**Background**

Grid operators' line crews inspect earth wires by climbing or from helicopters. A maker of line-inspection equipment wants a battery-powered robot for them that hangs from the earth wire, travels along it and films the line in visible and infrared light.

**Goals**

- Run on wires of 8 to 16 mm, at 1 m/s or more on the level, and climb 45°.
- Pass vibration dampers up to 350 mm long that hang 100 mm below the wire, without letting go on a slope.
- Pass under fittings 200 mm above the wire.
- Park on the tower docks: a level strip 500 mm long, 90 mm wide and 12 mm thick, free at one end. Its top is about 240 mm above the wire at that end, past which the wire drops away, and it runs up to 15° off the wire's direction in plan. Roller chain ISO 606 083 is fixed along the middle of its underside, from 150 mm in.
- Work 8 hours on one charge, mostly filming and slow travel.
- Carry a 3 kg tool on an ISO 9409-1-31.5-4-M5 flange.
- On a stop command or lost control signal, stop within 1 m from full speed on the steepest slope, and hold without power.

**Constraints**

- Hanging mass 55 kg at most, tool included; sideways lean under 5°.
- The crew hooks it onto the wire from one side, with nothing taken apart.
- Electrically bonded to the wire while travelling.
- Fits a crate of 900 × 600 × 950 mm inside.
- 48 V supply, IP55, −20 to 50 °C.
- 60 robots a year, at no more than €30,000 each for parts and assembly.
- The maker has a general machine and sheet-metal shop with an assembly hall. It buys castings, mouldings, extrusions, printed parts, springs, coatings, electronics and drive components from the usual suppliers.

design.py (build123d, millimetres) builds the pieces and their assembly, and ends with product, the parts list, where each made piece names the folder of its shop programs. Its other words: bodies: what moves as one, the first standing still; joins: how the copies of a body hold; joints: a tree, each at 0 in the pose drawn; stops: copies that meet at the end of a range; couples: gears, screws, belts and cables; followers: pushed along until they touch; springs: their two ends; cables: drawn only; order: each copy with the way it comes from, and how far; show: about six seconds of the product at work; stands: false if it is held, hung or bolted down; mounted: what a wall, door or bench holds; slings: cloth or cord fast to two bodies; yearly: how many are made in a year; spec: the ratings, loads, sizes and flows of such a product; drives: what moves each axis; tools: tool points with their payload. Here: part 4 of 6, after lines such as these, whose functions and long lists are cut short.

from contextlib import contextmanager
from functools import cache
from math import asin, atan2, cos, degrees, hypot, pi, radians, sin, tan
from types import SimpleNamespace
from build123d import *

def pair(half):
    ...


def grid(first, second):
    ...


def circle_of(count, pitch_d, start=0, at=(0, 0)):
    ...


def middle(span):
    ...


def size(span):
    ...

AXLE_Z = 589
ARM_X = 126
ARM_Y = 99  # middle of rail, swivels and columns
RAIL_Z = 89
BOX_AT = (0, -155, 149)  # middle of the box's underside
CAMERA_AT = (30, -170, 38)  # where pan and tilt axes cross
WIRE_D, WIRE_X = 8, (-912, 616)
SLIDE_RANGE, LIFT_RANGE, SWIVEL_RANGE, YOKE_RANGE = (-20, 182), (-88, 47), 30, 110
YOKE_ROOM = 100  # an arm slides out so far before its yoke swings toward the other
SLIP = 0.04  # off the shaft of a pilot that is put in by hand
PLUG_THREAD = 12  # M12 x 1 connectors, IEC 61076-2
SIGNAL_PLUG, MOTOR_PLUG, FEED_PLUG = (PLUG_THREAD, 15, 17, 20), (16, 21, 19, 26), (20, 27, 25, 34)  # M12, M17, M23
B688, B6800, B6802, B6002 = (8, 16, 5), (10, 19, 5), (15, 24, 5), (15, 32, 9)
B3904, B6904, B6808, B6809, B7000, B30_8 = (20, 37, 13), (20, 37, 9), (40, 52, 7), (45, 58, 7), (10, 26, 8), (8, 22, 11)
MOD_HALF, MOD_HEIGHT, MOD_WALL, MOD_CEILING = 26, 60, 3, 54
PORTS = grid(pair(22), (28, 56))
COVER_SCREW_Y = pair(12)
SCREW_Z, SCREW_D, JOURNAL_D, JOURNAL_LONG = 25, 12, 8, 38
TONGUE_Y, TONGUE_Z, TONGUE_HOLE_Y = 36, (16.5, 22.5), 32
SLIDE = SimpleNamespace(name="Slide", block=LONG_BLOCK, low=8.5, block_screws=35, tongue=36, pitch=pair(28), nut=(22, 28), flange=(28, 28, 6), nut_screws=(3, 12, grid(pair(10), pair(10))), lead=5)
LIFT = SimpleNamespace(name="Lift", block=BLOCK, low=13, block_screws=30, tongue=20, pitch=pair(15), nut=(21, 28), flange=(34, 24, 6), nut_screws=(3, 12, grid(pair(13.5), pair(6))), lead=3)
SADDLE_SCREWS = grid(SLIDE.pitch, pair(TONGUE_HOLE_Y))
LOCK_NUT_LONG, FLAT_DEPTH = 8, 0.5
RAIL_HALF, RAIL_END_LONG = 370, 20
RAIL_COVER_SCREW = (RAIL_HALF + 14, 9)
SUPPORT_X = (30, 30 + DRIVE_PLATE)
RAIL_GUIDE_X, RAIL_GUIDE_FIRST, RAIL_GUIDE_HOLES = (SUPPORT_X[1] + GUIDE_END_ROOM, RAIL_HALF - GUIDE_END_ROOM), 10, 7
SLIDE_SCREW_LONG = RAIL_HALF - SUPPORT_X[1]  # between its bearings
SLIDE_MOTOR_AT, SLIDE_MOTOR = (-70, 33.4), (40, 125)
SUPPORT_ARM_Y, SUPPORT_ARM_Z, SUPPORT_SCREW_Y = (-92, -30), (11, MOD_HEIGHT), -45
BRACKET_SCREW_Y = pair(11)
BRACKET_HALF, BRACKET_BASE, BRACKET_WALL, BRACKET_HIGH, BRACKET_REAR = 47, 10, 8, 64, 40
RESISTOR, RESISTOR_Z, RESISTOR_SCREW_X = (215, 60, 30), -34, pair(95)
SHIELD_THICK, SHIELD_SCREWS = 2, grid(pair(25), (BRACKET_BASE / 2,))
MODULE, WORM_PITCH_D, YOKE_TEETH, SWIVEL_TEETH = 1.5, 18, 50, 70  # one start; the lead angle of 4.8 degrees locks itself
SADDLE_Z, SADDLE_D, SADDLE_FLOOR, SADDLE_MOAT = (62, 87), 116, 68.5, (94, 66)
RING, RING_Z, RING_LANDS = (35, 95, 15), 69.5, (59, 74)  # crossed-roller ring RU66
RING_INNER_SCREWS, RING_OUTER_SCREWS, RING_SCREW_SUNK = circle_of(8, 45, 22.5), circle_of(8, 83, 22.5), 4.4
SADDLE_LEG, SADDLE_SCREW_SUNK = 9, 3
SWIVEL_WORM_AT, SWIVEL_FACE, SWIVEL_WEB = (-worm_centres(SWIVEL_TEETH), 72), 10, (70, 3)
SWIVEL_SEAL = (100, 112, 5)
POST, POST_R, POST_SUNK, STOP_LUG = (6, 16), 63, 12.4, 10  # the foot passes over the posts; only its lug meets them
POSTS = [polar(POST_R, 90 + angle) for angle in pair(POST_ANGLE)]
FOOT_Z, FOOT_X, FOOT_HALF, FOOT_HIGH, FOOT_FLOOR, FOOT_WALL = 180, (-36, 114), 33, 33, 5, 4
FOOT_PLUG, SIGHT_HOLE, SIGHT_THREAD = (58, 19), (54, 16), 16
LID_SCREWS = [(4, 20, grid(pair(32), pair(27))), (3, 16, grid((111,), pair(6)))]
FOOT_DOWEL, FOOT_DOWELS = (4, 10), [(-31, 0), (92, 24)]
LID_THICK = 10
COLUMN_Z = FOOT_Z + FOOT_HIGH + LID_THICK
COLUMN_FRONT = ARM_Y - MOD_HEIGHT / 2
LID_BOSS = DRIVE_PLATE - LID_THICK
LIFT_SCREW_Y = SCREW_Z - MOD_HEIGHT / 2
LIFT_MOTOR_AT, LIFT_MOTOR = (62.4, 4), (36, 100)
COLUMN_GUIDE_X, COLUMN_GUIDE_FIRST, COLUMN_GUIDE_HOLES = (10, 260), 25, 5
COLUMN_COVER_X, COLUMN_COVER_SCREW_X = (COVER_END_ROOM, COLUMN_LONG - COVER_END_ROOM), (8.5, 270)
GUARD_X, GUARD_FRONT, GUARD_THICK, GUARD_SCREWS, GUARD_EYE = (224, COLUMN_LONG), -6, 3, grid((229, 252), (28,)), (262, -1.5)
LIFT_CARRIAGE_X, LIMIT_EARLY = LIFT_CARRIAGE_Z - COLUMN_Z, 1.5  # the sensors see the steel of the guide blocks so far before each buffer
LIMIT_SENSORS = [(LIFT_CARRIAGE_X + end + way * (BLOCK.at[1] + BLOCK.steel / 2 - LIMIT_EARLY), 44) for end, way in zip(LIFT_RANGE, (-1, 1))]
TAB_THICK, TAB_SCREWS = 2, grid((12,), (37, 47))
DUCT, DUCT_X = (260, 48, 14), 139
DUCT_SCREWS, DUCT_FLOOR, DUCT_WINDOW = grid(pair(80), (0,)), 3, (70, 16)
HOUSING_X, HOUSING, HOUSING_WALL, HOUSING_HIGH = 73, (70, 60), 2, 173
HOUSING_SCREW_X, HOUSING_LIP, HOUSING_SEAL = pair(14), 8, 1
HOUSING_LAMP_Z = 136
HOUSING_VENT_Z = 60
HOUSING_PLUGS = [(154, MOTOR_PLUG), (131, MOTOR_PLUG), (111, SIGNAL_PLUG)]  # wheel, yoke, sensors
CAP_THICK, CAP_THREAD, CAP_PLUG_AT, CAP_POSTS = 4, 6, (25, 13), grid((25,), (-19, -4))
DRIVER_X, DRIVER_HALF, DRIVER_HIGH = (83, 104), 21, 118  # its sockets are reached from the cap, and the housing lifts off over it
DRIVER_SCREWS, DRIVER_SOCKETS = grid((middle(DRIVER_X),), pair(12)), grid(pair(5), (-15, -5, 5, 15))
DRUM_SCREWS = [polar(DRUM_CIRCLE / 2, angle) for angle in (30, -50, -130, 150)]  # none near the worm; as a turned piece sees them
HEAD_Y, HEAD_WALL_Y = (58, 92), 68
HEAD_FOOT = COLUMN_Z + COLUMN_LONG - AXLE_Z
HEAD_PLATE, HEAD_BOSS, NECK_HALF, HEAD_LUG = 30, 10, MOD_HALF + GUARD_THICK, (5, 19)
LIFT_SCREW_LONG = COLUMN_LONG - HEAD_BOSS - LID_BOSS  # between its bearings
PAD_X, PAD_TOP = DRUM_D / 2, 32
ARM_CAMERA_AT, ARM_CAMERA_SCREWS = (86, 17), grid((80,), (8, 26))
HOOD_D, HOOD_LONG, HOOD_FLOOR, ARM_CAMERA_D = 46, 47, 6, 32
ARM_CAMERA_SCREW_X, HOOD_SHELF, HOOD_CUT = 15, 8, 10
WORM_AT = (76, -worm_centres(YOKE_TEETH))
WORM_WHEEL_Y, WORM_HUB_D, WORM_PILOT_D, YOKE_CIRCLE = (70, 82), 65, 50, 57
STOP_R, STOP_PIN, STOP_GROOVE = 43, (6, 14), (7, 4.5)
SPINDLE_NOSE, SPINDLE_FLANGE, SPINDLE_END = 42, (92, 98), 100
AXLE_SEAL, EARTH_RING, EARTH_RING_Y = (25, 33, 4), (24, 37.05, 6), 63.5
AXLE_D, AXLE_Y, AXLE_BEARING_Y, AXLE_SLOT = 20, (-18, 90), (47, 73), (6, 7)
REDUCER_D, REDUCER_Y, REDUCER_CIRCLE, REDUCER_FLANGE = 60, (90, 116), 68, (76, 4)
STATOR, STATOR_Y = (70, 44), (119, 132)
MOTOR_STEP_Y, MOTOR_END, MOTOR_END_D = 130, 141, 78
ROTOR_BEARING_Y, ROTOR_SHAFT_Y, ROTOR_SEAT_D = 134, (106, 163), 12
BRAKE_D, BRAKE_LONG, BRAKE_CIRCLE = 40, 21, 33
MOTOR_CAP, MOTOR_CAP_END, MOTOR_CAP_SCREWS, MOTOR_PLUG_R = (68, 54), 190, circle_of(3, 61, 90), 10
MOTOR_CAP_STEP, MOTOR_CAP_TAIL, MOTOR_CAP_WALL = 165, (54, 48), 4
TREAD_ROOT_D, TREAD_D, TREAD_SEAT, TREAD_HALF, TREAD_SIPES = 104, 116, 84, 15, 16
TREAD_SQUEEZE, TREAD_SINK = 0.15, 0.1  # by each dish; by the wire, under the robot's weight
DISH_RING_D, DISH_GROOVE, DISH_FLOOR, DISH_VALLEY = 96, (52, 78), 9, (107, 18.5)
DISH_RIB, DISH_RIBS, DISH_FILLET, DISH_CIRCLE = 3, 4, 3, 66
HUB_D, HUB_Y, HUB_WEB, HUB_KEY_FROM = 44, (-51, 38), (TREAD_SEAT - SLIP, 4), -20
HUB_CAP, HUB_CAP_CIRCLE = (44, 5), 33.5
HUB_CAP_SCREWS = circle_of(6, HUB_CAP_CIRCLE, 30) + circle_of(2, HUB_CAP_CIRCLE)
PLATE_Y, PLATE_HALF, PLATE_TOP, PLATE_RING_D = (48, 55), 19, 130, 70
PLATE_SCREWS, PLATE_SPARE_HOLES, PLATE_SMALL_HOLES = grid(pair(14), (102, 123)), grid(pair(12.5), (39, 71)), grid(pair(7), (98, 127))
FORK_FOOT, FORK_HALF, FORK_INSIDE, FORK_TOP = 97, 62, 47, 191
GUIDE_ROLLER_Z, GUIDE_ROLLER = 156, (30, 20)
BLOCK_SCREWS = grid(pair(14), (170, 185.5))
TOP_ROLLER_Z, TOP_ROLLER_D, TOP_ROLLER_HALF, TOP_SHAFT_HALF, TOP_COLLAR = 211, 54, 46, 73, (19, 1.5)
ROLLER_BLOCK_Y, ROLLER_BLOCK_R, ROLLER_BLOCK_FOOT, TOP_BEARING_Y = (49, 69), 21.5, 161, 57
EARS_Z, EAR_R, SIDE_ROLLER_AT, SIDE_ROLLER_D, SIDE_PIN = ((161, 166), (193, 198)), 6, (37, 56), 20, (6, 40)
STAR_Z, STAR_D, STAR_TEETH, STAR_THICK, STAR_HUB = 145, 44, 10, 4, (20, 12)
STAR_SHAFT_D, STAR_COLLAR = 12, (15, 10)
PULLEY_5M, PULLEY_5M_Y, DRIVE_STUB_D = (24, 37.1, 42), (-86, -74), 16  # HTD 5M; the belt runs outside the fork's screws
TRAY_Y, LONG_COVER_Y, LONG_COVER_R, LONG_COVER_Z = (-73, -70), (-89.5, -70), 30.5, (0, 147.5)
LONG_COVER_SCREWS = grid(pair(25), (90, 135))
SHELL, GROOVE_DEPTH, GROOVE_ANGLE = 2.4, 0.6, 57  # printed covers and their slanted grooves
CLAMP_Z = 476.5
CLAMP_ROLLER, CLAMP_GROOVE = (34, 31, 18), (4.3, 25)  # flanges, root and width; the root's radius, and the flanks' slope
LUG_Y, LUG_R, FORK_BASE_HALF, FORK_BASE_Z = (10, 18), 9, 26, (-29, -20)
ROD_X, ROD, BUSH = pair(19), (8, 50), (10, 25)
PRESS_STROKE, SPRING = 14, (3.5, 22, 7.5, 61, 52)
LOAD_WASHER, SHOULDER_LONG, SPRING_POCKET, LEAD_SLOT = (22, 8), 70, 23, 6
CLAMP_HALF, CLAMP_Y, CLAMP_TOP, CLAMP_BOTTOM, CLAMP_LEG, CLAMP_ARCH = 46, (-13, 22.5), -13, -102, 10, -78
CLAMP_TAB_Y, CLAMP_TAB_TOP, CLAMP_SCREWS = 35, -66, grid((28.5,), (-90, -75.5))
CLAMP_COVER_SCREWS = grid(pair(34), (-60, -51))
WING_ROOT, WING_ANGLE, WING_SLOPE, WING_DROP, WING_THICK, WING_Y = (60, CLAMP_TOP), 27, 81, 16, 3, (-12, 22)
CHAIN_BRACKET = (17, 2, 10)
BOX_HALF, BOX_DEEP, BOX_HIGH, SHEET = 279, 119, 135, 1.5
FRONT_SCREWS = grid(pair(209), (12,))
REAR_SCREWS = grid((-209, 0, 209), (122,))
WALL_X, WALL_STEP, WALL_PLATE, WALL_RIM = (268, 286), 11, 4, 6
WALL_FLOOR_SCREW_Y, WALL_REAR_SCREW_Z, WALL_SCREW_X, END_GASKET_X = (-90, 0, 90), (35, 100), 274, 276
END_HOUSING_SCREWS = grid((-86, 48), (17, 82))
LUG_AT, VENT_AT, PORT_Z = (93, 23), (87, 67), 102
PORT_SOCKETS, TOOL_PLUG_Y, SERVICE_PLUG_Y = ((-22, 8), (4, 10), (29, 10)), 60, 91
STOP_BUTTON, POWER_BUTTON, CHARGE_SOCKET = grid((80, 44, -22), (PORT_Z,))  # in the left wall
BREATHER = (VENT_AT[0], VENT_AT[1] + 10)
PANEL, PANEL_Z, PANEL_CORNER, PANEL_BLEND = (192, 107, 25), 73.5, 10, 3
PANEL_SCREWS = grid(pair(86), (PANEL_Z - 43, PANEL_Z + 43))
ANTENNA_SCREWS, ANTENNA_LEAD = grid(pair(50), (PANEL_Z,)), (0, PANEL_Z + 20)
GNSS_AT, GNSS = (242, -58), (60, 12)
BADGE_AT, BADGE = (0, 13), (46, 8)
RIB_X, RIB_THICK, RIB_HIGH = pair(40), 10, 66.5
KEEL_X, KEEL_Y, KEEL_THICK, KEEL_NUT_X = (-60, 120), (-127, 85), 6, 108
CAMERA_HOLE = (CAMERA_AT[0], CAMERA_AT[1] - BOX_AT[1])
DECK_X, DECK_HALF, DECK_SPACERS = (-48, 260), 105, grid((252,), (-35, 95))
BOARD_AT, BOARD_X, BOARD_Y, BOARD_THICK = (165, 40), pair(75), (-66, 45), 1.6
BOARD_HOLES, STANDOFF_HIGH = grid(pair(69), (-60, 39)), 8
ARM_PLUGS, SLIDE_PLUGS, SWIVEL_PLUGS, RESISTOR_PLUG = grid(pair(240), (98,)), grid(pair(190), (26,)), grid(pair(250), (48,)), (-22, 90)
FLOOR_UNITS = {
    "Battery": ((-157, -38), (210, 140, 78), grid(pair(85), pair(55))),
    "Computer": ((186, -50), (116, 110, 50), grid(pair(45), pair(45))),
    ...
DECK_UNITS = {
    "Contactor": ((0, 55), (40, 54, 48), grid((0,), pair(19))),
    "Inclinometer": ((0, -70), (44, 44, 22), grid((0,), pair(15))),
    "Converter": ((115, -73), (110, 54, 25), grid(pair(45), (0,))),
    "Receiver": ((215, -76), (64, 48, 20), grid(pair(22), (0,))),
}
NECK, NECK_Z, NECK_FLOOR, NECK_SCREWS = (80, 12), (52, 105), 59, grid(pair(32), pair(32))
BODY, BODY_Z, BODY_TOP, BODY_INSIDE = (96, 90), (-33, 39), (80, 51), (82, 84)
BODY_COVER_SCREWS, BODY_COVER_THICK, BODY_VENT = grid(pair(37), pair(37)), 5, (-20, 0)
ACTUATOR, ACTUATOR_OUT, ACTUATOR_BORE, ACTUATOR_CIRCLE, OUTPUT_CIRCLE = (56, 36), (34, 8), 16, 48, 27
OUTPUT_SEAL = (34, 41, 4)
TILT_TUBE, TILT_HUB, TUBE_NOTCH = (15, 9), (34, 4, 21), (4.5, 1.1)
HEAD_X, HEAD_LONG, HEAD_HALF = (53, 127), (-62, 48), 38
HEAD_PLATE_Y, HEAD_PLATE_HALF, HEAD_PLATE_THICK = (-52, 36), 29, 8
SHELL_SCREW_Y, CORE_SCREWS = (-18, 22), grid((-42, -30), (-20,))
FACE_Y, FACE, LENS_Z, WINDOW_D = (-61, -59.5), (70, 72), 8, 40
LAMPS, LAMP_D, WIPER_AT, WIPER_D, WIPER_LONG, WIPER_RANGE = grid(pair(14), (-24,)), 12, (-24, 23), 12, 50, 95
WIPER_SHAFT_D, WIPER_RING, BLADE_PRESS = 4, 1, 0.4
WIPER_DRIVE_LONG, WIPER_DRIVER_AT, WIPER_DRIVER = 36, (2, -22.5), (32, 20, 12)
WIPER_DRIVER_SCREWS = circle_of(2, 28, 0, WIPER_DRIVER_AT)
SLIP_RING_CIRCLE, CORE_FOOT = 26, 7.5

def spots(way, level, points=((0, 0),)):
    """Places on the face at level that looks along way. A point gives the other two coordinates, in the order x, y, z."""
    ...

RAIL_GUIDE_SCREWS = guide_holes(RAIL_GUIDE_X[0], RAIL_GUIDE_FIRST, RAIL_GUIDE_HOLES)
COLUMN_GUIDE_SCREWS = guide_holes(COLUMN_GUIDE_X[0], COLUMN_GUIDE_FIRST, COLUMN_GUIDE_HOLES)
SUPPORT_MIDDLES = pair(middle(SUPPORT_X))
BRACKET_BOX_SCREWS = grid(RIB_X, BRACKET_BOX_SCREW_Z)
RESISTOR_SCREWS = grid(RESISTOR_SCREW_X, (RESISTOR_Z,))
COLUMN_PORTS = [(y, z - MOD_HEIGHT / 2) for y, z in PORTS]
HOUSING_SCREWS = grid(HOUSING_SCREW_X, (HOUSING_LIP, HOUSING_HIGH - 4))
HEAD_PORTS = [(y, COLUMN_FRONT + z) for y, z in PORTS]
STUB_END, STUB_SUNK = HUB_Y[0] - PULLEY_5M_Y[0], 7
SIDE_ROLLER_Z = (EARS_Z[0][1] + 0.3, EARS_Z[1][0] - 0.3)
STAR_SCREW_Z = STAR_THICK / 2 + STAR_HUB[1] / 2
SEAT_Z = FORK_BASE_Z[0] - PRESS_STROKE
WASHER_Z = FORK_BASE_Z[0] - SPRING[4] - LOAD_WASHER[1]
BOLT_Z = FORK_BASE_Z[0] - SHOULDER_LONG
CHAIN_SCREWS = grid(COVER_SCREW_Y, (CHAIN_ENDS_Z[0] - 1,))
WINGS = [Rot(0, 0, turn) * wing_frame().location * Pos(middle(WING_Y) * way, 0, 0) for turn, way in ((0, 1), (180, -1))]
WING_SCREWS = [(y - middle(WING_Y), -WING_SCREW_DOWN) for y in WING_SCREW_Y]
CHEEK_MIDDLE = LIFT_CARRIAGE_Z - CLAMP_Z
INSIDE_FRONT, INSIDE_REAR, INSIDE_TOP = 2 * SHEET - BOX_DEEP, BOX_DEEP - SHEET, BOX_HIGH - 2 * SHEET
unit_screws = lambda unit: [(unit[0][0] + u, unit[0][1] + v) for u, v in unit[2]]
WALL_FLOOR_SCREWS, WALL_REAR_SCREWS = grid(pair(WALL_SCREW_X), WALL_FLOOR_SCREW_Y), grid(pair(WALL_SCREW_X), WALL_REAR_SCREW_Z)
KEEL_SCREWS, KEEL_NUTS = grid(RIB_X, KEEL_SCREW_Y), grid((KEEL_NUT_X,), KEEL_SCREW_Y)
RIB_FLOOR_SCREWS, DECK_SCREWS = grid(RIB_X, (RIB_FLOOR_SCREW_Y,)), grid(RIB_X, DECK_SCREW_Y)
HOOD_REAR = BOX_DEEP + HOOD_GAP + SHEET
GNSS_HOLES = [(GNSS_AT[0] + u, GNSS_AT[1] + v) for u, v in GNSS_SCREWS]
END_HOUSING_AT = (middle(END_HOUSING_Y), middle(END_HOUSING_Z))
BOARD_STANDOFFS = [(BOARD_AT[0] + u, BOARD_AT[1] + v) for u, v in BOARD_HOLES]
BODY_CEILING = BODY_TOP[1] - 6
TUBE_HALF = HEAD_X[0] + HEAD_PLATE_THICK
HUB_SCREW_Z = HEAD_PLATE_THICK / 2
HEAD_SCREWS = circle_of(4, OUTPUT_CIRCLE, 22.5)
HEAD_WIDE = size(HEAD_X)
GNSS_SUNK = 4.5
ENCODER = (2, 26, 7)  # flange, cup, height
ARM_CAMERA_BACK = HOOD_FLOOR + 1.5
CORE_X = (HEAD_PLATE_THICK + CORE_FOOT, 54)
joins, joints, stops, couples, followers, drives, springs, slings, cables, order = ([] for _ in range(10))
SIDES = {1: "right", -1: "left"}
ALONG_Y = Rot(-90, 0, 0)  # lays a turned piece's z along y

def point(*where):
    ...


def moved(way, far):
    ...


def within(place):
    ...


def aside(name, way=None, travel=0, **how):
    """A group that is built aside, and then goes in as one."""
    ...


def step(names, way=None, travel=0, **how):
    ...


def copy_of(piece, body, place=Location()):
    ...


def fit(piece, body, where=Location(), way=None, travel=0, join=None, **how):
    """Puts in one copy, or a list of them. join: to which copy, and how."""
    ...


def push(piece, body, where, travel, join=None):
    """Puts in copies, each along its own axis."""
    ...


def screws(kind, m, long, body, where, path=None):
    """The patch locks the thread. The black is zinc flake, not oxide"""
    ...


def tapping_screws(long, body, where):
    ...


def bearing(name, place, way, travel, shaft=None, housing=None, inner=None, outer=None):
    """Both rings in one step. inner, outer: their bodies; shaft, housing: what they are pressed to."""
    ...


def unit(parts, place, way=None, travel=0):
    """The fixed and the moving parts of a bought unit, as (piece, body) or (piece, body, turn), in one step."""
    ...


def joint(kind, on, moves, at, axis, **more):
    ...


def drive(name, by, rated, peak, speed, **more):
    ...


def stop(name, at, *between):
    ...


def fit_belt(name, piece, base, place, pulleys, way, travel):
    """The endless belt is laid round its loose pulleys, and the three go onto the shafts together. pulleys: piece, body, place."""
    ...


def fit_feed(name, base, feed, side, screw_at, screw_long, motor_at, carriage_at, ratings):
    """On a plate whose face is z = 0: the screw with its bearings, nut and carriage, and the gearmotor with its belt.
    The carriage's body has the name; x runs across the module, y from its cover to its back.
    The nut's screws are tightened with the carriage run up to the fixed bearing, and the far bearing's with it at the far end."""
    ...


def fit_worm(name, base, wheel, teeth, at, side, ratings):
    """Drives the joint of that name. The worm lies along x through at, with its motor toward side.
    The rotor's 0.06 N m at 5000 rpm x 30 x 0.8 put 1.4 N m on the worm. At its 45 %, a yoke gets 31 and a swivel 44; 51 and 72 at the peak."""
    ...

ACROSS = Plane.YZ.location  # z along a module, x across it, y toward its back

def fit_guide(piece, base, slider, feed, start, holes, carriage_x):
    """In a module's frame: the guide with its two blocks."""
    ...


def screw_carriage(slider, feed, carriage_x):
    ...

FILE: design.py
# ---------------------------------------------------------------- rail
def fit_rail():
    fit("Rail profile", "frame")
    for side, hand in SIDES.items():
        slide = f"{hand} slide"
        with within(Rot(0, 0, 90 - 90 * side)):
            # Of the 8.2 kN that a block bears, the worse one takes 2.5 standing on 45 degrees, and 5.6 as the brakes fall in with the arms close together
            fit_guide("Rail guide", "frame", slide, SLIDE, RAIL_GUIDE_X[0], RAIL_GUIDE_SCREWS, ARM_X)
            with aside(f"{slide} drive", "-z", MOD_HEIGHT + 10):
                fit(f"Screw support {hand}", "frame", Pos(SUPPORT_X[1], 0, 0) * Rot(0, 0, 90 - 90 * side))
                with within(Pos(SUPPORT_X[1], 0, 0) * ACROSS):
                    far_buffer = fit_feed(slide, "frame", SLIDE, side, Pos(0, SCREW_Z), SLIDE_SCREW_LONG, Pos(side * SLIDE_MOTOR_AT[0], SLIDE_MOTOR_AT[1]), ARM_X - SUPPORT_X[1], (SLIDE_RANGE, 400, 800, 50))
            screw_carriage(slide, SLIDE, ARM_X)
            with within(Pos(RAIL_HALF, 0, 0)):
                end = fit("Rail end", "frame", Location(), "+x", 10)
                screws("Cap", 4, 25, "frame", spots("+x", RAIL_END_LONG - 5, PORTS))
            stop(slide, SLIDE_RANGE[1], far_buffer, end)
    with within(Pos(0, 0, MOD_HEIGHT)):
        fit("Rail bracket", "frame", Location(), "+z", 20)
        screws("Cap", 5, 25, "frame", spots("+z", BRACKET_BASE, grid(SUPPORT_MIDDLES, BRACKET_SCREW_Y)))
        screws("Cap", 5, 20, "frame", spots("+z", BRACKET_BASE, grid(SUPPORT_MIDDLES, (SUPPORT_SCREW_Y,))))
    fit("Belt guard", "frame", Location(), "-z", MOD_HEIGHT)
    screws("Button", 3, 8, "frame", spots("-z", SUPPORT_ARM_Z[0] - SHELL, grid(SUPPORT_MIDDLES, (SUPPORT_SCREW_Y,))))


def close_rail():
    fit("Rail cover", "frame", Location(), "-z", 30)
    ends = grid(pair(RAIL_COVER_SCREW[0]), RAIL_COVER_SCREW[1:])
    screws("Countersunk", 3, 8, "frame", spots("-y", -MOD_HALF, ends) + spots("+y", MOD_HALF, ends))
    screws("Button", 3, 8, "frame", spots("-z", 0, grid(SUPPORT_MIDDLES, (0,))))
    with within(Pos(0, 0, MOD_HEIGHT)):
        rear = BRACKET_REAR + SHIELD_THICK
        with aside("resistor on its shield", "+y", 20):
            fit("Heat shield", "frame", Plane.XZ.offset(-rear).location)
            push("Braking resistor", "frame", spots("+y", rear, [(0, RESISTOR_Z)]), 10)
            screws("Button", 4, 8, "frame", spots("-y", BRACKET_REAR, RESISTOR_SCREWS))
        screws("Cap", 4, 10, "frame", spots("+y", rear, SHIELD_SCREWS))


# ---------------------------------------------------------------- wheel drive and yoke, from the wheel's middle
def fit_drives(hand, head):
    arm, wheel, yoke, rotor = (f"{hand} {link}" for link in ("arm", "wheel", "yoke", "wheel rotor"))
    with within(ALONG_Y):
        with aside(f"{hand} worm wheel", "+z", 50):
            worm_wheel = fit("Yoke worm wheel", yoke)
            ring, _ = bearing("6809", Pos(0, 0, WORM_WHEEL_Y[1] - B6809[2]), "+z", 10, None, worm_wheel, arm, yoke)
        with aside(f"{hand} spindle", "+z", 115):
            spindle = fit("Spindle", arm)
            fit("Axle seal", arm, Pos(0, 0, AXLE_BEARING_Y[0] - AXLE_SEAL[2] - 1), "-z", 10, (spindle, "press"))
            with aside(f"{hand} axle", "+z", 120):
                axle = fit("Axle", wheel)
                bearing("3904", Pos(0, 0, AXLE_BEARING_Y[0]), "-z", 80, axle, None, wheel, arm)
            fit("Earthing ring", arm, Pos(0, 0, EARTH_RING_Y), "+z", 40, (spindle, "press"))
            bearing("6904", Pos(0, 0, AXLE_BEARING_Y[1]), "+z", 30, axle, None, wheel, arm)
            fit("Seal sleeve", wheel, Location(), "-z", 70)
        joins.append([ring, spindle, "press"])
        fit("Yoke seal", arm, Pos(0, 0, HEAD_Y[0]), "-z", 85, (head, "press"))
        _, output, sun = unit([("Reducer", arm), ("Reducer output", wheel), ("Reducer sun", rotor)], Location(), "+z", 25)
        screws("Cap", 4, 12, arm, spots("+z", SPINDLE_END + REDUCER_FLANGE[1], circle_of(4, REDUCER_CIRCLE, 15)))
        with aside(f"{hand} wheel motor", "+z", 30):
            housing = fit("Motor housing", arm)
            stator = fit("Wheel stator", arm, Pos(0, 0, STATOR_Y[0]), "-z", 40, (housing, "glue"))
            with aside(f"{hand} wheel rotor", "-z", 60):
                shaft = fit("Rotor shaft", rotor)
                magnets = fit("Wheel rotor", rotor, Pos(0, 0, STATOR_Y[0]), "+z", 40, (shaft, "glue"))
                bearing("688", Pos(0, 0, ROTOR_BEARING_Y), "+z", 25, shaft, housing, rotor, arm)
            unit([("Brake", arm), ("Brake hub", rotor)], Pos(0, 0, MOTOR_END), "+z", 15)
            fit("Magnet", rotor, Pos(0, 0, ROTOR_SHAFT_Y[1]), "+z", 10, (shaft, "glue"))
            fit("Encoder", arm, Pos(0, 0, MOTOR_END + BRAKE_LONG), "+z", 10)
            screws("Cap", 3, 30, arm, spots("+z", MOTOR_END + BRAKE_LONG + ENCODER[0], circle_of(3, BRAKE_CIRCLE, -90)))
        screws("Cap", 4, 50, arm, spots("+z", MOTOR_STEP_Y, DRUM_SCREWS))
        with aside(f"{hand} motor cap", "+z", 30):  # the leads' crimped contacts click into the socket, and the cap goes on without turning
            fit("Motor cap", arm)
            push("Wheel plug", arm, [Pos(0, MOTOR_PLUG_R, MOTOR_CAP_END) * Rot(0, 0, 90)], 10)
            push(f"Panel nut M{MOTOR_PLUG[0]}", arm, spots("-z", MOTOR_CAP_END - MOTOR_CAP_WALL, [(0, MOTOR_PLUG_R)]), MOTOR_CAP_END - MOTOR_END)
        screws("Cap", 3, 30, arm, spots("+z", MOTOR_CAP_STEP, MOTOR_CAP_SCREWS), [moved("+z", 90)])
    fit_worm(yoke, arm, worm_wheel, YOKE_TEETH, WORM_AT, -1, (30, 50, 20))
    with within(Pos(PAD_X, *ARM_CAMERA_AT)):
        hood = fit("Camera hood", arm, Location(), "+x", 20)
        screws("Cap", 3, 8, arm, spots("+x", HOOD_FLOOR - 2, [(y - ARM_CAMERA_AT[0], z - ARM_CAMERA_AT[1]) for y, z in ARM_CAMERA_SCREWS]))
        push("Arm camera", arm, spots("+x", ARM_CAMERA_BACK), HOOD_LONG)
        screws("Cap", 3, 16, arm, spots("-z", 3 - HOOD_D / 2 - HOOD_SHELF, [(ARM_CAMERA_SCREW_X, 0)]), [moved("-z", 22), moved("+x", 100)])
        screws("Cap", 3, 8, arm, spots("+z", HOOD_D / 2 - 3, [(ARM_CAMERA_SCREW_X, 0)]))

    with aside(f"{hand} rear plate", "-y", 80):
        plate = fit("Rear plate", yoke)
        pin = fit("Stop pin", yoke, spots("+y", PLATE_Y[0], [(0, STOP_R)])[0], "+y", 10, (plate, "press"))
    screws("Cap", 4, 16, yoke, spots("-y", PLATE_Y[0], circle_of(6, YOKE_CIRCLE, 30)))
    with within(ALONG_Y):
        fit("Key", wheel, Location(), "+x", 10)
        with aside(f"{hand} wheel", "-z", 70):
            hub = fit("Wheel hub", wheel)
            for turn in 0, 180:
                with within(Rot(turn, 0, 0)):
                    dish = fit("Wheel dish", wheel, Location(), "+z", 60)
                    screws("Cap", 4, 12, wheel, spots("+z", DISH_FLOOR, circle_of(4, DISH_CIRCLE, 22.5)))
                if not turn:
                    tread = fit("Tread", wheel, Location(), "-z", 70, (hub, "glue"))
                joins.append([tread, dish, "glue"])
    front = fit("Front plate", yoke, Location(), "-y", 15)
    _, ring = bearing("6808", spots("+y", HUB_Y[0])[0], "-y", 15, hub, None, wheel, yoke)
    joins.append([ring, front, "glue"])
    with within(spots("-y", HUB_Y[0])[0]):
        if hand == "right":
            fit("Drive cap", wheel, Location(), "+z", 10)
            screws("Cap", 6, 70, wheel, spots("+z", STUB_END - STUB_SUNK))
        else:
            fit("Hub cap", wheel, Location(), "+z", 10)
            screws("Countersunk", 6, 50, wheel, spots("+z", HUB_CAP[1]))
        screws("Countersunk", 3, 12, wheel, spots("+z", HUB_CAP[1], HUB_CAP_SCREWS))

    joint("hinge", arm, wheel, (0, 0, 0), "+y")
    joint("hinge", arm, rotor, (0, 0, 0), "+y")
    # On the line the top roller meets the wire at 101, before the star wheel can; the stops serve off the line
    joint("hinge", arm, yoke, (0, 0, 0), "+y", range=list(pair(YOKE_RANGE)), after={f"{hand} slide": YOKE_ROOM})
    couples.append({"follows": rotor, "drive": wheel, "ratio": 20, "between": [sun, output], "unit": True})
    # 0.66 N m x 20 x 0.92; with its tool the robot asks 9 of each wheel at 45 degrees. The brake gives 20
    drive(wheel, (stator, magnets), 12, 20, 1320, brake=True)
    for end in pair(YOKE_RANGE):
        stop(yoke, end, pin, head)
    return tread


def fit_fork(hand):
    yoke, top = f"{hand} yoke", f"{hand} top roller"
    with aside(f"{hand} fork", "+z", 40):
        if hand == "right":
            with within(Pos(0, 0, STAR_Z) * ALONG_Y):
                fit("Star wheel", "star wheel")
                fork = fit("Star fork", yoke, (Pos(0, 0, STAR_Z) * ALONG_Y).inverse(), "+y", 90)
                shaft = fit("Star shaft", "star wheel", Location(), "-z", 115)
                screws("Set", 4, 5, "star wheel", spots("+x", (STAR_SHAFT_D - SLIP) / 2 - FLAT_DEPTH + 5.02, [(0, STAR_SCREW_Z)]))
                for y, way in (-PLATE_Y[1], "-z"), (PLATE_Y[1] - B6800[2], "+z"):
                    bearing("6800", Pos(0, 0, y), way, 40, shaft, fork, "star wheel", yoke)
            joint("hinge", yoke, "star wheel", (0, 0, STAR_Z), "+y")
        else:
            fit("Plain fork", yoke)
            for name, way, y in ("front guide roller", "+y", -FORK_INSIDE), ("rear guide roller", "-y", FORK_INSIDE):
                unit([("Guide roller stud", yoke), ("Guide roller", name)], spots(way, y, [(0, GUIDE_ROLLER_Z)])[0], way, 14)
                joint("hinge", yoke, name, (0, y, GUIDE_ROLLER_Z), "+y")
        with aside(top, "+z", 40):
            with within(Pos(0, 0, TOP_ROLLER_Z) * ALONG_Y):
                shaft = fit("Top shaft", top)
                push("Top roller", top, [Location(), Rot(180, 0, 0)], 80, (shaft, "press"))
            for end, turn in ("rear", 0), ("front", 180):
                with within(Rot(0, 0, turn)):
                    with aside(f"{hand} {end} roller block", "+y", 30):
                        holder = fit("Roller block", yoke)
                        for k, x in enumerate(pair(SIDE_ROLLER_AT[0])):
                            roller = f"{hand} {end} side roller {k + 1}"
                            with within(Pos(x, SIDE_ROLLER_AT[1], 0)):
                                fit("Side roller", roller, Pos(0, 0, SIDE_ROLLER_Z[0]), (x / abs(x), 0, 0), 25)
                                fit("Side pin", yoke, Pos(0, 0, middle(SIDE_ROLLER_Z) - SIDE_PIN[1] / 2), "-z", 45, (holder, "press"))
                                joint("hinge", yoke, roller, (0, 0, middle(SIDE_ROLLER_Z)), "+z")
                    bearing("6002", spots("+y", TOP_BEARING_Y, [(0, TOP_ROLLER_Z)])[0], "+y", 20, shaft, holder, top, yoke)
        screws("Cap", 4, 16, yoke, spots("+y", ROLLER_BLOCK_Y[1] - 4, BLOCK_SCREWS) + spots("-y", 4 - ROLLER_BLOCK_Y[1], BLOCK_SCREWS))
    joint("hinge", yoke, top, (0, 0, TOP_ROLLER_Z), "+y")


def screw_fork(yoke):
    screws("Cap", 4, 12, yoke, spots("+y", PLATE_Y[1] - 4, PLATE_SCREWS))
    screws("Cap", 4, 12, yoke, spots("-y", 4 - PLATE_Y[1], PLATE_SCREWS), [moved("-y", 50)])


def fit_star_drive():
    yoke, shafts = "right yoke", (("star wheel", STAR_Z, B6800[0], 8), ("right wheel", 0, DRIVE_STUB_D, 6))
    end = lambda z: spots("+y", PULLEY_5M_Y[0], [(0, z)])[0]
    fit("Belt tray", yoke, Location(), "-y", 35)
    screws("Countersunk", 3, 25, yoke, spots("-y", TRAY_Y[0], PLATE_SPARE_HOLES))
    lie = spots("-y", middle(PULLEY_5M_Y))[0] * Rot(0, 0, 90)
    pulleys, belt = fit_belt("star", "Star belt", yoke, lie, [(f"Pulley 5M bore {bore}", body, end(z)) for body, z, bore, _ in shafts], "-y", 15)
    for body, z, bore, long in shafts:
        with within(end(z)):
            screws("Set", 4, long, body, spots("+x", bore / 2 - FLAT_DEPTH + long, [(0, size(PULLEY_5M_Y) / 2)]))
    couples.append({"follows": "star wheel", "drive": "right wheel", "between": pulleys, "belt": belt})
    screw_fork(yoke)  # with the fork lifted off its ledges until the belt is tight
    fit("Long cover", yoke, Location(), "-y", 25)
    tapping_screws(9.5, yoke, spots("+y", TRAY_Y[1], LONG_COVER_SCREWS))


# ---------------------------------------------------------------- clamp, from its roller's middle
def fit_clamp(hand):
    lift, fork, roller = f"{hand} lift", f"{hand} clamp fork", f"{hand} clamp roller"
    body = fit("Clamp body", lift)
    fit("Bush", lift, [Pos(x, 0, SEAT_Z - BUSH[1]) for x in ROD_X], "+z", 30, (body, "press"))
    fit("Load washer", lift, Pos(0, 0, WASHER_Z), "+z", 80)
    spring = fit("Clamp spring", lift, Pos(0, 0, WASHER_Z + LOAD_WASHER[1]), "+z", 70)
    with aside(fork, "+z", 50):
        holder = fit("Roller fork", fork)
        fit("Guide rod", fork, [Pos(x, 0, FORK_BASE_Z[1] - ROD[1]) for x in ROD_X], "-z", 12, (holder, "press"))
        half = CLAMP_ROLLER[2] / 2
        with within(ALONG_Y):
            with aside(roller, "-y", 30):
                sheave = fit("Clamp roller", roller)
                bearing("688", Pos(0, 0, -half), "-z", 10, None, sheave, fork, roller)
                fit("Roller spacer", fork, Location(), "+z", 20)
                bearing("688", Pos(0, 0, half - B688[2]), "+z", 10, None, sheave, fork, roller)
            fit("Shim", fork, [Pos(0, 0, -LUG_Y[0]), Pos(0, 0, half)], "-y", 30)
            push("Roller pin", fork, spots("-z", -LUG_Y[1]), 40)
    bolt = fit("Shoulder screw", fork, spots("-z", BOLT_Z)[0], "-z", 85)
    for wing in WINGS:
        with within(wing):
            fit("Wing", lift, Location(), "+z", 20)
            screws("Button", 3, 8, lift, spots("+z", WING_THICK, WING_SCREWS))
    fit("Clamp cover", lift, Location(), "-y", 15)
    tapping_screws(9.5, lift, spots("+y", CLAMP_Y[0] + 3, CLAMP_COVER_SCREWS))
    fit("Clamp cheek", lift, [Plane.YZ.offset(x).location for x in pair(TONGUE_HOLE_Y)], "+y", 20)
    screws("Cap", 5, 16, lift, spots("+x", CLAMP_HALF, CLAMP_SCREWS) + spots("-x", -CLAMP_HALF, CLAMP_SCREWS))
    joint("slide", lift, fork, (0, 0, 0), "+z", range=[-PRESS_STROKE, 0])
    joint("hinge", fork, roller, (0, 0, 0), "+y")
    stop(fork, 0, bolt, body)
    stop(fork, -PRESS_STROKE, holder, body)
    springs.append({"copy": spring, "from": [lift, point(0, 0, WASHER_Z + LOAD_WASHER[1])], "to": [fork, point(0, 0, FORK_BASE_Z[0])]})
    followers.append({"joint": fork, "between": [sheave, "Wire-1"], "toward": 1})


# ---------------------------------------------------------------- arm, from the floor under its wheel
COLUMN = Plane((0, COLUMN_FRONT, COLUMN_Z), x_dir=(0, 0, 1), z_dir=(0, 1, 0)).location


def fit_foot(side):
    hand = SIDES[side]
    arm, mirrored = f"{hand} arm", lambda points: [(side * x, y) for x, y in points]
    with aside(f"{hand} foot", "-z", 30):
        foot = fit(f"Foot {hand}", arm)
        fit("Foot dowel", arm, spots("+z", FOOT_HIGH + 4 - FOOT_DOWEL[1], mirrored(FOOT_DOWELS)), "+z", 10, (foot, "press"))
        push("Feed plug", arm, [spots("-y", -FOOT_HALF, mirrored([FOOT_PLUG]))[0] * Rot(0, 0, 90 * side)], 10)
        push("Sight plug", arm, spots("+y", FOOT_HALF, mirrored([SIGHT_HOLE])), 10)  # unscrewed to look at the belt
    for m, long, points in LID_SCREWS:
        screws("Cap", m, long, arm, spots("+z", FOOT_HIGH + LID_THICK, mirrored(points)))
    return foot


def fit_column(side):
    hand = SIDES[side]
    arm, lift = f"{hand} arm", f"{hand} lift"
    with within(COLUMN):
        fit("Column profile", arm)
        fit_guide("Column guide", arm, lift, LIFT, COLUMN_GUIDE_X[0], COLUMN_GUIDE_SCREWS, LIFT_CARRIAGE_X)
    with within(Pos(0, ARM_Y, COLUMN_Z)):
        with aside(f"{lift} drive", "-y", MOD_HEIGHT + 10):
            fit(f"Foot lid {hand}", arm)
            with within(Pos(0, 0, LID_BOSS)):
                far_buffer = fit_feed(lift, arm, LIFT, side, Pos(0, LIFT_SCREW_Y), LIFT_SCREW_LONG, Pos(side * LIFT_MOTOR_AT[0], LIFT_MOTOR_AT[1]), LIFT_CARRIAGE_X - LID_BOSS, (LIFT_RANGE, 500, 800, 15))
        screws("Cap", 4, 16, arm, spots("-z", 4.5 - LID_THICK, COLUMN_PORTS))
        fit("Arm driver", arm, Pos(side * DRIVER_SCREWS[0][0], 0, LID_BOSS), "+z", 20)
        screws("Cap", 3, 16, arm, spots("-z", 3 - LID_THICK, [(side * x, y) for x, y in DRIVER_SCREWS]))
    with within(COLUMN):
        screw_carriage(lift, LIFT, LIFT_CARRIAGE_X)
    with within(Pos(0, ARM_Y, FOOT_Z)):
        foot = fit_foot(side)
    with within(Pos(0, 0, AXLE_Z)):
        head = fit("Column head", arm, Location(), "+z", 20)
        screws("Cap", 4, 40, arm, spots("+z", HEAD_FOOT + HEAD_PLATE, HEAD_PORTS))
    stop(lift, LIFT_RANGE[1], far_buffer, head)
    with within(COLUMN):
        fit("Column cover", arm, Location(), "-z", 30)
        screws("Button", 3, 8, arm, spots("-z", 0, grid(COLUMN_COVER_SCREW_X[:1], COVER_SCREW_Y)))
        for piece, way, y in ("Slot guard", "+y", NECK_HALF), ("Notched slot guard", "-y", -MOD_HALF):
            fit(piece, arm, Pos(0, y, 0) * Rot(90, 0, 0), way, 10)
        screws("Button", 3, 10, arm, spots("+y", NECK_HALF, GUARD_SCREWS) + spots("-y", -NECK_HALF, GUARD_SCREWS))
    with within(Pos(0, 0, CLAMP_Z)):
        with aside(f"{hand} clamp", "-y", 60):
            fit_clamp(hand)
        screws("Cap", 4, 16, lift, spots("+y", COLUMN_FRONT + TONGUE_Z[1], grid(pair(TONGUE_HOLE_Y), [CHEEK_MIDDLE + z for z in LIFT.pitch])))
        chain = fit("Cable chain", arm, in_place="threaded")
        screws("Button", 3, 10, arm, spots("-y", COLUMN_FRONT - CHAIN_BRACKET[1], grid(COVER_SCREW_Y, (COLUMN_Z + COLUMN_COVER_SCREW_X[1] - CLAMP_Z,))), [moved("-y", 25), moved("+x", 100)])
        screws("Button", 3, 8, lift, spots("+y", CLAMP_Y[1] + CHAIN_BRACKET[1], CHAIN_SCREWS))
        slings.append([chain, arm, lift])
    return foot, head


def fit_side_housing(side):
    arm, deep = f"{SIDES[side]} arm", HOUSING[1] / 2
    fit("Housing gasket", arm, Pos(0, 0, HOUSING_SEAL / 2), path=[moved("+z", DRIVER_HIGH + 7), moved("+x", 100 * side)])
    with aside(f"{SIDES[side]} side housing", path=[moved("+z", DRIVER_HIGH + 7), moved("+x", 100 * side)]):
        housing = fit("Side housing", arm)
        for piece, (z, plug) in zip(("Wheel plug", "Worm motor plug", "Sensor plug"), HOUSING_PLUGS):
            push(piece, arm, [spots("+y", deep, [(0, z)])[0] * Rot(0, 0, 90 * side)], 10)
            push(f"Panel nut M{plug[0]}", arm, spots("-y", deep - HOUSING_WALL, [(0, z)]), 8)
        push("Vent plug", arm, spots("+y", deep, [(0, HOUSING_VENT_Z)]), 10)
        push(f"Panel nut M{PLUG_THREAD}", arm, spots("-y", deep - HOUSING_WALL, [(0, HOUSING_VENT_Z)]), 8)
        fit("Status lamp", arm, spots("-y", HOUSING_WALL + 4 - deep, [(0, HOUSING_LAMP_Z)])[0], "+y", 10, (housing, "glue"))
    fit("Housing gasket", arm, Pos(0, 0, HOUSING_HIGH - HOUSING_SEAL / 2), "+z", 12)
    fit("Housing cap", arm, Pos(0, 0, HOUSING_HIGH), "+z", 12)
    screws("Button", 3, 6, arm, spots("+y", deep, HOUSING_SCREWS))
    push("Service plug", arm, spots("+z", HOUSING_HIGH + CAP_THICK, [CAP_PLUG_AT]), 10)
    push("Tool post", arm, spots("+z", HOUSING_HIGH + CAP_THICK, CAP_POSTS), 8)


def fit_swivel(side, foot):
    """Worm wheel, bearing and saddle go on from below, one after the other."""
    hand = SIDES[side]
    slide, arm = f"{hand} slide", f"{hand} arm"
    with within(Pos(0, ARM_Y, RAIL_Z)):
        with aside(f"{hand} swivel wheel", "-z", 10):
            wheel = fit("Swivel worm wheel", arm)
            seal = fit("Swivel seal", slide, Pos(0, 0, SADDLE_Z[1] - SWIVEL_SEAL[2]), "+z", 10)
        unit([("Swivel inner ring", slide), ("Swivel outer ring", arm)], Pos(0, 0, RING_Z), "-z", 20)
        screws("Cap", 4, 20, arm, spots("-z", RING_Z + RING_SCREW_SUNK, RING_OUTER_SCREWS))
        with aside(f"{hand} saddle", "-z", 35):
            saddle = fit("Saddle", slide)
            posts = fit("Swivel post", slide, spots("+z", SADDLE_Z[1] - POST_SUNK, POSTS), "+z", 15, (saddle, "press"))
        joins.append([seal, saddle, "press"])
        screws("Cap", 4, 16, slide, spots("-z", SADDLE_Z[0] + SADDLE_SCREW_SUNK, RING_INNER_SCREWS))
        joint("hinge", slide, arm, (0, 0, RING_Z), "+z", range=list(pair(SWIVEL_RANGE)))
        fit_worm(arm, slide, wheel, SWIVEL_TEETH, SWIVEL_WORM_AT, side, (40, 65, 14))
    for end, post in zip(pair(SWIVEL_RANGE), posts):
        stop(arm, end, foot, post)

def fit_arm(side):
    hand = SIDES[side]
    arm = f"{hand} arm"
    foot, head = fit_column(side)
    with within(Pos(0, 0, AXLE_Z)):
        tread = fit_drives(hand, head)
        fit_fork(hand)
        if side > 0:
            fit_star_drive()
        else:
            screw_fork(f"{hand} yoke")
    fit_swivel(side, foot)
    with within(COLUMN):
        fit("Cable tab", arm, Pos(0, MOD_HALF + TAB_THICK, 0) * Rot(90, 0, 0), "+y", 5)
        screws("Button", 3, 6, arm, spots("+y", MOD_HALF + TAB_THICK, TAB_SCREWS))
        push("Limit sensor", arm, spots("-y", -MOD_HALF, LIMIT_SENSORS), 10)
        with within(Pos(DUCT_X, 0, MOD_HEIGHT) * Rot(0, 0, 90 - 90 * side)):
            fit("Cable duct", arm, Location(), "+z", 20)
            screws("Cap", 3, 8, arm, spots("+z", DUCT_FLOOR, DUCT_SCREWS))
    with within(Pos(side * HOUSING_X, ARM_Y, COLUMN_Z)):
        fit_side_housing(side)
    return tread


# ---------------------------------------------------------------- camera, from where its axes cross
def fit_camera_head(side, tube):
    hand = SIDES[side]
    with within(Pos(side * HEAD_X[0], 0, 0)):
        out = "+x" if side > 0 else "-x"
        fit(f"Head plate {hand}", "tilt", Location(), out, 12)
        screws("Cap", 3, 20 if side > 0 else 12, "tilt", spots(out, side * HEAD_PLATE_THICK, HEAD_SCREWS))
        if side < 0:
            push("Wiper driver", "tilt", spots(out, -HEAD_PLATE_THICK, [WIPER_DRIVER_AT]), 10)
            screws("Cap", 3, 12, "tilt", spots(out, -CORE_X[0], WIPER_DRIVER_SCREWS))
        fit("Thermal camera" if side > 0 else "Zoom camera", "tilt", Location(), out, 10)
        screws("Cap", 3, 12, "tilt", spots(out, side * CORE_X[0], CORE_SCREWS))
        with aside(f"{hand} camera shell", out, HEAD_WIDE):
            shell = fit(f"Head shell {hand}", "tilt")
            with within(spots("-y", FACE_Y[1], [(side * HEAD_WIDE / 2, 0)])[0]):
                if side < 0:
                    motor = [copy_of("Wiper drive", "tilt", Pos(*WIPER_AT)), copy_of("Wiper shaft", "wiper", Pos(*WIPER_AT))]
                    step(motor, "+z", 35)
                    joins.append([motor[0], shell, "glue"])
                fit(f"Head face {hand}", "tilt", Location(), "+z", 10, (shell, "glue"))
                if side < 0:
                    fit("Zoom window", "tilt", Pos(0, LENS_Z), "+z", 10, (shell, "glue"))
                    fit("Lamp", "tilt", [Pos(*p, SHEET - 9) for p in LAMPS], "+z", 15, (shell, "glue"))
                    fit("Wiper seal", "tilt", Pos(*WIPER_AT, WIPER_RING / 2), "+z", 10)
                    with aside("wiper", "+z", 10):
                        arm = fit("Wiper arm", "wiper", Pos(*WIPER_AT, SHEET), join=(motor[1], "glue"))
                        fit("Wiper blade", "wiper", Pos(*WIPER_AT, SHEET), "-z", 5, (arm, "glue"))
                    joint("hinge", "tilt", "wiper", (*WIPER_AT, 0), "+z", range=[0, WIPER_RANGE])
                    drive("wiper", motor, 0.1, 0.2, 90)
                else:
                    bezel = fit("Lens bezel", "tilt", Pos(0, LENS_Z), "+z", 10, (shell, "glue"))
                    fit("Thermal window", "tilt", Pos(0, LENS_Z), "+z", 10, (bezel, "glue"))
        screws("Countersunk", 3, 16, "tilt", spots("-z", -HEAD_HALF, grid((side * HEAD_PLATE_THICK / 2,), SHELL_SCREW_Y)))


def fit_camera():
    neck = fit("Camera neck", "frame")
    push("Insert M4", "frame", spots("+z", NECK_Z[1], NECK_SCREWS), 10, (neck, "press"))  # knurled and melted in
    fit("Output seal", "frame", Pos(0, 0, NECK_FLOOR - OUTPUT_SEAL[2] - 0.5), "+z", 55, (neck, "glue"))
    pan = unit([("Actuator", "frame"), ("Actuator output", "pan")], Pos(0, 0, NECK_FLOOR), "+z", 60)
    screws("Countersunk", 3, 12, "frame", spots("-z", NECK_Z[0], circle_of(4, ACTUATOR_CIRCLE, 45)))
    with within(Pos(0, 0, NECK_FLOOR + ACTUATOR[1])):
        _, rotor = unit([("Slip ring", "frame"), ("Slip ring rotor", "pan")], Location(), "+z", 55)
        joins.append([rotor, pan[1], "glue"])
        screws("Cap", 3, 8, "frame", spots("+z", 2, circle_of(2, SLIP_RING_CIRCLE)))
    body = fit("Camera body", "pan", Location(), "-z", 10)
    screws("Cap", 3, 12, "pan", spots("-z", BODY_CEILING, circle_of(4, OUTPUT_CIRCLE, 45)))
    fit("Output seal", "pan", spots("+x", BODY_INSIDE[0] / 2 + 0.5)[0], join=(body, "glue"), path=[moved("-x", 20), moved("-z", 70)])
    tilt = [copy_of("Actuator", "pan", spots("-x", BODY_INSIDE[0] / 2)[0]), copy_of("Actuator output", "tilt", spots("-x", BODY_INSIDE[0] / 2)[0] * Rot(0, 0, 22.5))]
    step(tilt, path=[moved("-x", 20), moved("-z", 70)])
    screws("Countersunk", 3, 12, "pan", spots("+x", BODY[0] / 2, circle_of(4, ACTUATOR_CIRCLE, 45)))
    ring, outer = bearing("6802", spots("+x", -BODY[0] / 2)[0], "-x", 10, None, None, "tilt", "pan")
    joins.append([outer, body, "glue"])
    tube = fit("Tilt tube", "tilt", spots("+x", 0)[0], "-x", 2 * TUBE_HALF + 5, (ring, "press"))
    for side, out in (1, "+x"), (-1, "-x"):
        with within(spots(out, side * HEAD_X[0])[0]):
            fit("Tilt hub", "tilt", Location(), "+z", 15)
            screws("Set", 3, 4, "tilt", spots("+x", TILT_TUBE[0] / 2 - TUBE_NOTCH[1] + 4, [(0, HUB_SCREW_Z)]))
        fit_camera_head(side, tube)
    with aside("body cover", "-z", 10):
        cover = fit("Body cover", "pan", Pos(0, 0, BODY_Z[0]))
        push("Vent membrane", "pan", spots("+z", BODY_Z[0], [BODY_VENT]), 10, (cover, "glue"))
    tapping_screws(9.5, "pan", spots("-z", BODY_Z[0] - SHELL, BODY_COVER_SCREWS))
    joint("hinge", "frame", "pan", (0, 0, 0), "+z")
    joint("hinge", "pan", "tilt", (0, 0, 0), "+x", range=[-90, 90])
    drive("pan", pan, 2, 4, 60)
    drive("tilt", tilt, 2, 4, 12)


# ---------------------------------------------------------------- box, from the middle of its underside
def fit_end_wall(side):
    """Its seams with the tray and the end housing are bedded in sealant"""
    out, back = ("+x", "-x")[::side]
    wall = fit(f"End wall {SIDES[side]}", "frame", Pos(side * WALL_X[0], 0, 0))
    outside, inside = side * WALL_X[1], side * (WALL_X[1] - WALL_PLATE)
    for piece, at in ("End housing", END_HOUSING_AT), ("Bumper lug", LUG_AT), ("Vent cap", VENT_AT):
        push(piece, "frame", spots(out, outside, [at]), 10)
    screws("Cap", 3, 10, "frame", spots(back, inside, END_HOUSING_SCREWS))
    screws("Cap", 5, 10, "frame", spots(back, inside, [LUG_AT, VENT_AT]))
    fit("End gasket", "frame", Pos(side * END_GASKET_X, 0, 0), (0, -0.7071, 0.7071), 10, (wall, "glue"))
    if side > 0:
        for y, thread in PORT_SOCKETS:
            fit(f"Port M{thread}", "frame", spots(out, outside, [(y, PORT_Z)]), back, 12)
        push("Tool plug", "frame", spots(out, outside, [(TOOL_PLUG_Y, PORT_Z)]), 10)
        push("Service plug", "frame", spots(out, outside, [(SERVICE_PLUG_Y, PORT_Z)]), 10)
    else:
        fit("Charging socket", "frame", spots(out, outside, [CHARGE_SOCKET]), back, 12)
        push("Stop button", "frame", spots(out, outside, [STOP_BUTTON]), 30)
        push("Power button", "frame", spots(out, outside, [POWER_BUTTON]), 30)
        push("Panel nut M16", "frame", spots(back, inside, [STOP_BUTTON, POWER_BUTTON]), 30)
    push("Vent membrane", "frame", spots(back, inside, [BREATHER]), 10, (wall, "glue"))


def fit_box():
    tray = fit("Box tray", "frame")
    push("Clinch nut M4", "frame", spots("+z", SHEET, KEEL_NUTS) + spots("-y", INSIDE_REAR, REAR_SCREWS) + spots("+y", INSIDE_FRONT, FRONT_SCREWS), 5, (tray, "press"))
    fit("Box rib", "frame", [Plane.YZ.offset(x).location for x in RIB_X], "+z", BOX_HIGH)
    screws("Button", 4, 8, "frame", spots("-z", 0, RIB_FLOOR_SCREWS))
    for side, out in (1, "+x"), (-1, "-x"):
        with aside(f"{SIDES[side]} end wall", out, 30):
            fit_end_wall(side)
    screws("Button", 4, 8, "frame", spots("-z", 0, WALL_FLOOR_SCREWS) + spots("+y", BOX_DEEP, WALL_REAR_SCREWS))
    for piece, plug, points, turns in (("Feed plug", FEED_PLUG, ARM_PLUGS, (-90, 90)), ("Slide plug", MOTOR_PLUG, SLIDE_PLUGS, (0, 0)),
                                       ("Worm motor plug", MOTOR_PLUG, SWIVEL_PLUGS, (-90, 90)), ("Resistor plug", SIGNAL_PLUG, [RESISTOR_PLUG], (0,))):
        push(piece, "frame", [place * Rot(0, 0, turn) for place, turn in zip(spots("+y", BOX_DEEP, points), turns)], 10)
        push(f"Panel nut M{plug[0]}", "frame", spots("-y", INSIDE_REAR, points), 8)
    for name, placed in FLOOR_UNITS.items():
        fit(name, "frame", Pos(*placed[0], SHEET), "+z", BOX_HIGH)
        screws("Button", 4, 8, "frame", spots("-z", 0, unit_screws(placed)))
    fit("Deck spacer", "frame", spots("+z", SHEET, DECK_SPACERS), "+z", BOX_HIGH)
    screws("Button", 4, 8, "frame", spots("-z", 0, DECK_SPACERS))
    with within(Pos(0, 0, RIB_HIGH)):
        with aside("deck", "+z", BOX_HIGH - RIB_HIGH + 10):
            deck = fit("Deck", "frame")
            fit("Standoff", "frame", spots("+z", 0, BOARD_STANDOFFS), "-z", 10, (deck, "press"))
            for name, placed in DECK_UNITS.items():
                fit(name, "frame", Pos(*placed[0], SHEET), "+z", 10)
                screws("Button", 4, 8, "frame", spots("-z", 0, unit_screws(placed)))
            fit("Power board", "frame", Pos(*BOARD_AT, STANDOFF_HIGH), "+z", 10)
            screws("Button", 3, 6, "frame", spots("+z", STANDOFF_HIGH + BOARD_THICK, BOARD_STANDOFFS))
        screws("Button", 4, 8, "frame", spots("+z", SHEET, DECK_SCREWS + DECK_SPACERS))
    with aside("camera on its plate", "-z", 20):
        with within(Pos(CAMERA_AT) * Pos(BOX_AT).inverse()):
            with aside("camera"):
                fit_camera()
        fit("Camera plate", "frame", Location(), "+z", 10)
        screws("Countersunk", 4, 12, "frame", spots("+z", 0, [(CAMERA_HOLE[0] + u, CAMERA_HOLE[1] + v) for u, v in NECK_SCREWS]))
    screws("Cap", 5, 20, "frame", spots("-z", -KEEL_THICK, KEEL_SCREWS))
    screws("Cap", 4, 12, "frame", spots("-z", -KEEL_THICK, KEEL_NUTS))
    fit("Grommet", "frame", Pos(*CAMERA_HOLE), "+z", 15, (tray, "glue"))
    fit("Rear gasket", "frame", Location(), "+y", 5, (tray, "glue"))


def close_box():
    with aside("hood", "+z", BOX_HIGH + 5):
        hood = fit("Box hood", "frame")
        inside, under = SHEET - BOX_DEEP, BOX_HIGH - SHEET
        push("Clinch nut M3", "frame", spots("-z", under, GNSS_HOLES), 5, (hood, "press"))
        fit("Front gasket", "frame", Location(), "+y", 10, (hood, "glue"))
        fit("Positioning antenna", "frame", Pos(*GNSS_AT, BOX_HIGH), "+z", 10)
        screws("Cap", 3, 10, "frame", spots("+z", BOX_HIGH + GNSS[1] - GNSS_SUNK, GNSS_HOLES))
        fit("Badge", "frame", Pos(*BADGE_AT, BOX_HIGH), "+z", 10, (hood, "glue"))
        push("Panel antenna", "frame", spots("-y", -BOX_DEEP, [(0, PANEL_Z)]), 10)
        screws("Button", 4, 8, "frame", spots("+y", inside, ANTENNA_SCREWS))
        fit("Front panel", "frame", Pos(0, -BOX_DEEP, PANEL_Z), "-y", 20)
        tapping_screws(9.5, "frame", spots("+y", inside, PANEL_SCREWS))
    screws("Button", 4, 8, "frame", spots("-y", -BOX_DEEP, FRONT_SCREWS) + spots("+y", HOOD_REAR, REAR_SCREWS))


# ---------------------------------------------------------------- the robot
RAIL = Pos(0, ARM_Y, RAIL_Z)
WIRE_Z = AXLE_Z - (TREAD_ROOT_D + WIRE_D) / 2 + TREAD_SINK
treads = {}
with aside("robot"):
    with within(RAIL):
        fit_rail()
    for side, hand in SIDES.items():
        with within(Pos(side * ARM_X, 0, 0)):
            with aside(f"{hand} arm", "+z", 60):
                treads[hand] = fit_arm(side)
        with within(RAIL * Pos(side * ARM_X, 0, 0)):
            screws("Cap", 4, 16, f"{hand} slide", spots("-z", TONGUE_Z[0], SADDLE_SCREWS))
    with within(RAIL):
        close_rail()
    with within(Pos(BOX_AT)):
        with aside("box", "-y", 200):
            fit_box()
            close_box()
        screws("Cap", 5, 20, "frame", spots("+y", BOX_DEEP + BRACKET_WALL, BRACKET_BOX_SCREWS))
fit("Wire", "wire", spots("+x", WIRE_X[0], [(0, WIRE_Z)])[0], path=[moved("-z", 32), moved("-y", 20), moved("-z", 8), moved("-y", 130)])
joint("slide", "wire", "frame", (0, 0, WIRE_Z), "+x", range=[-300, 300], lifts_off=True)
joints[-1]["name"] = "travel"
couples.append({"follows": "travel", "drive": "right wheel", "between": ["Wire-1", treads["right"]], "friction": True})
# The left wheel drives as well, in step with the right one
couples.append({"follows": "left wheel", "drive": "travel", "between": [treads["left"], "Wire-1"], "friction": True})
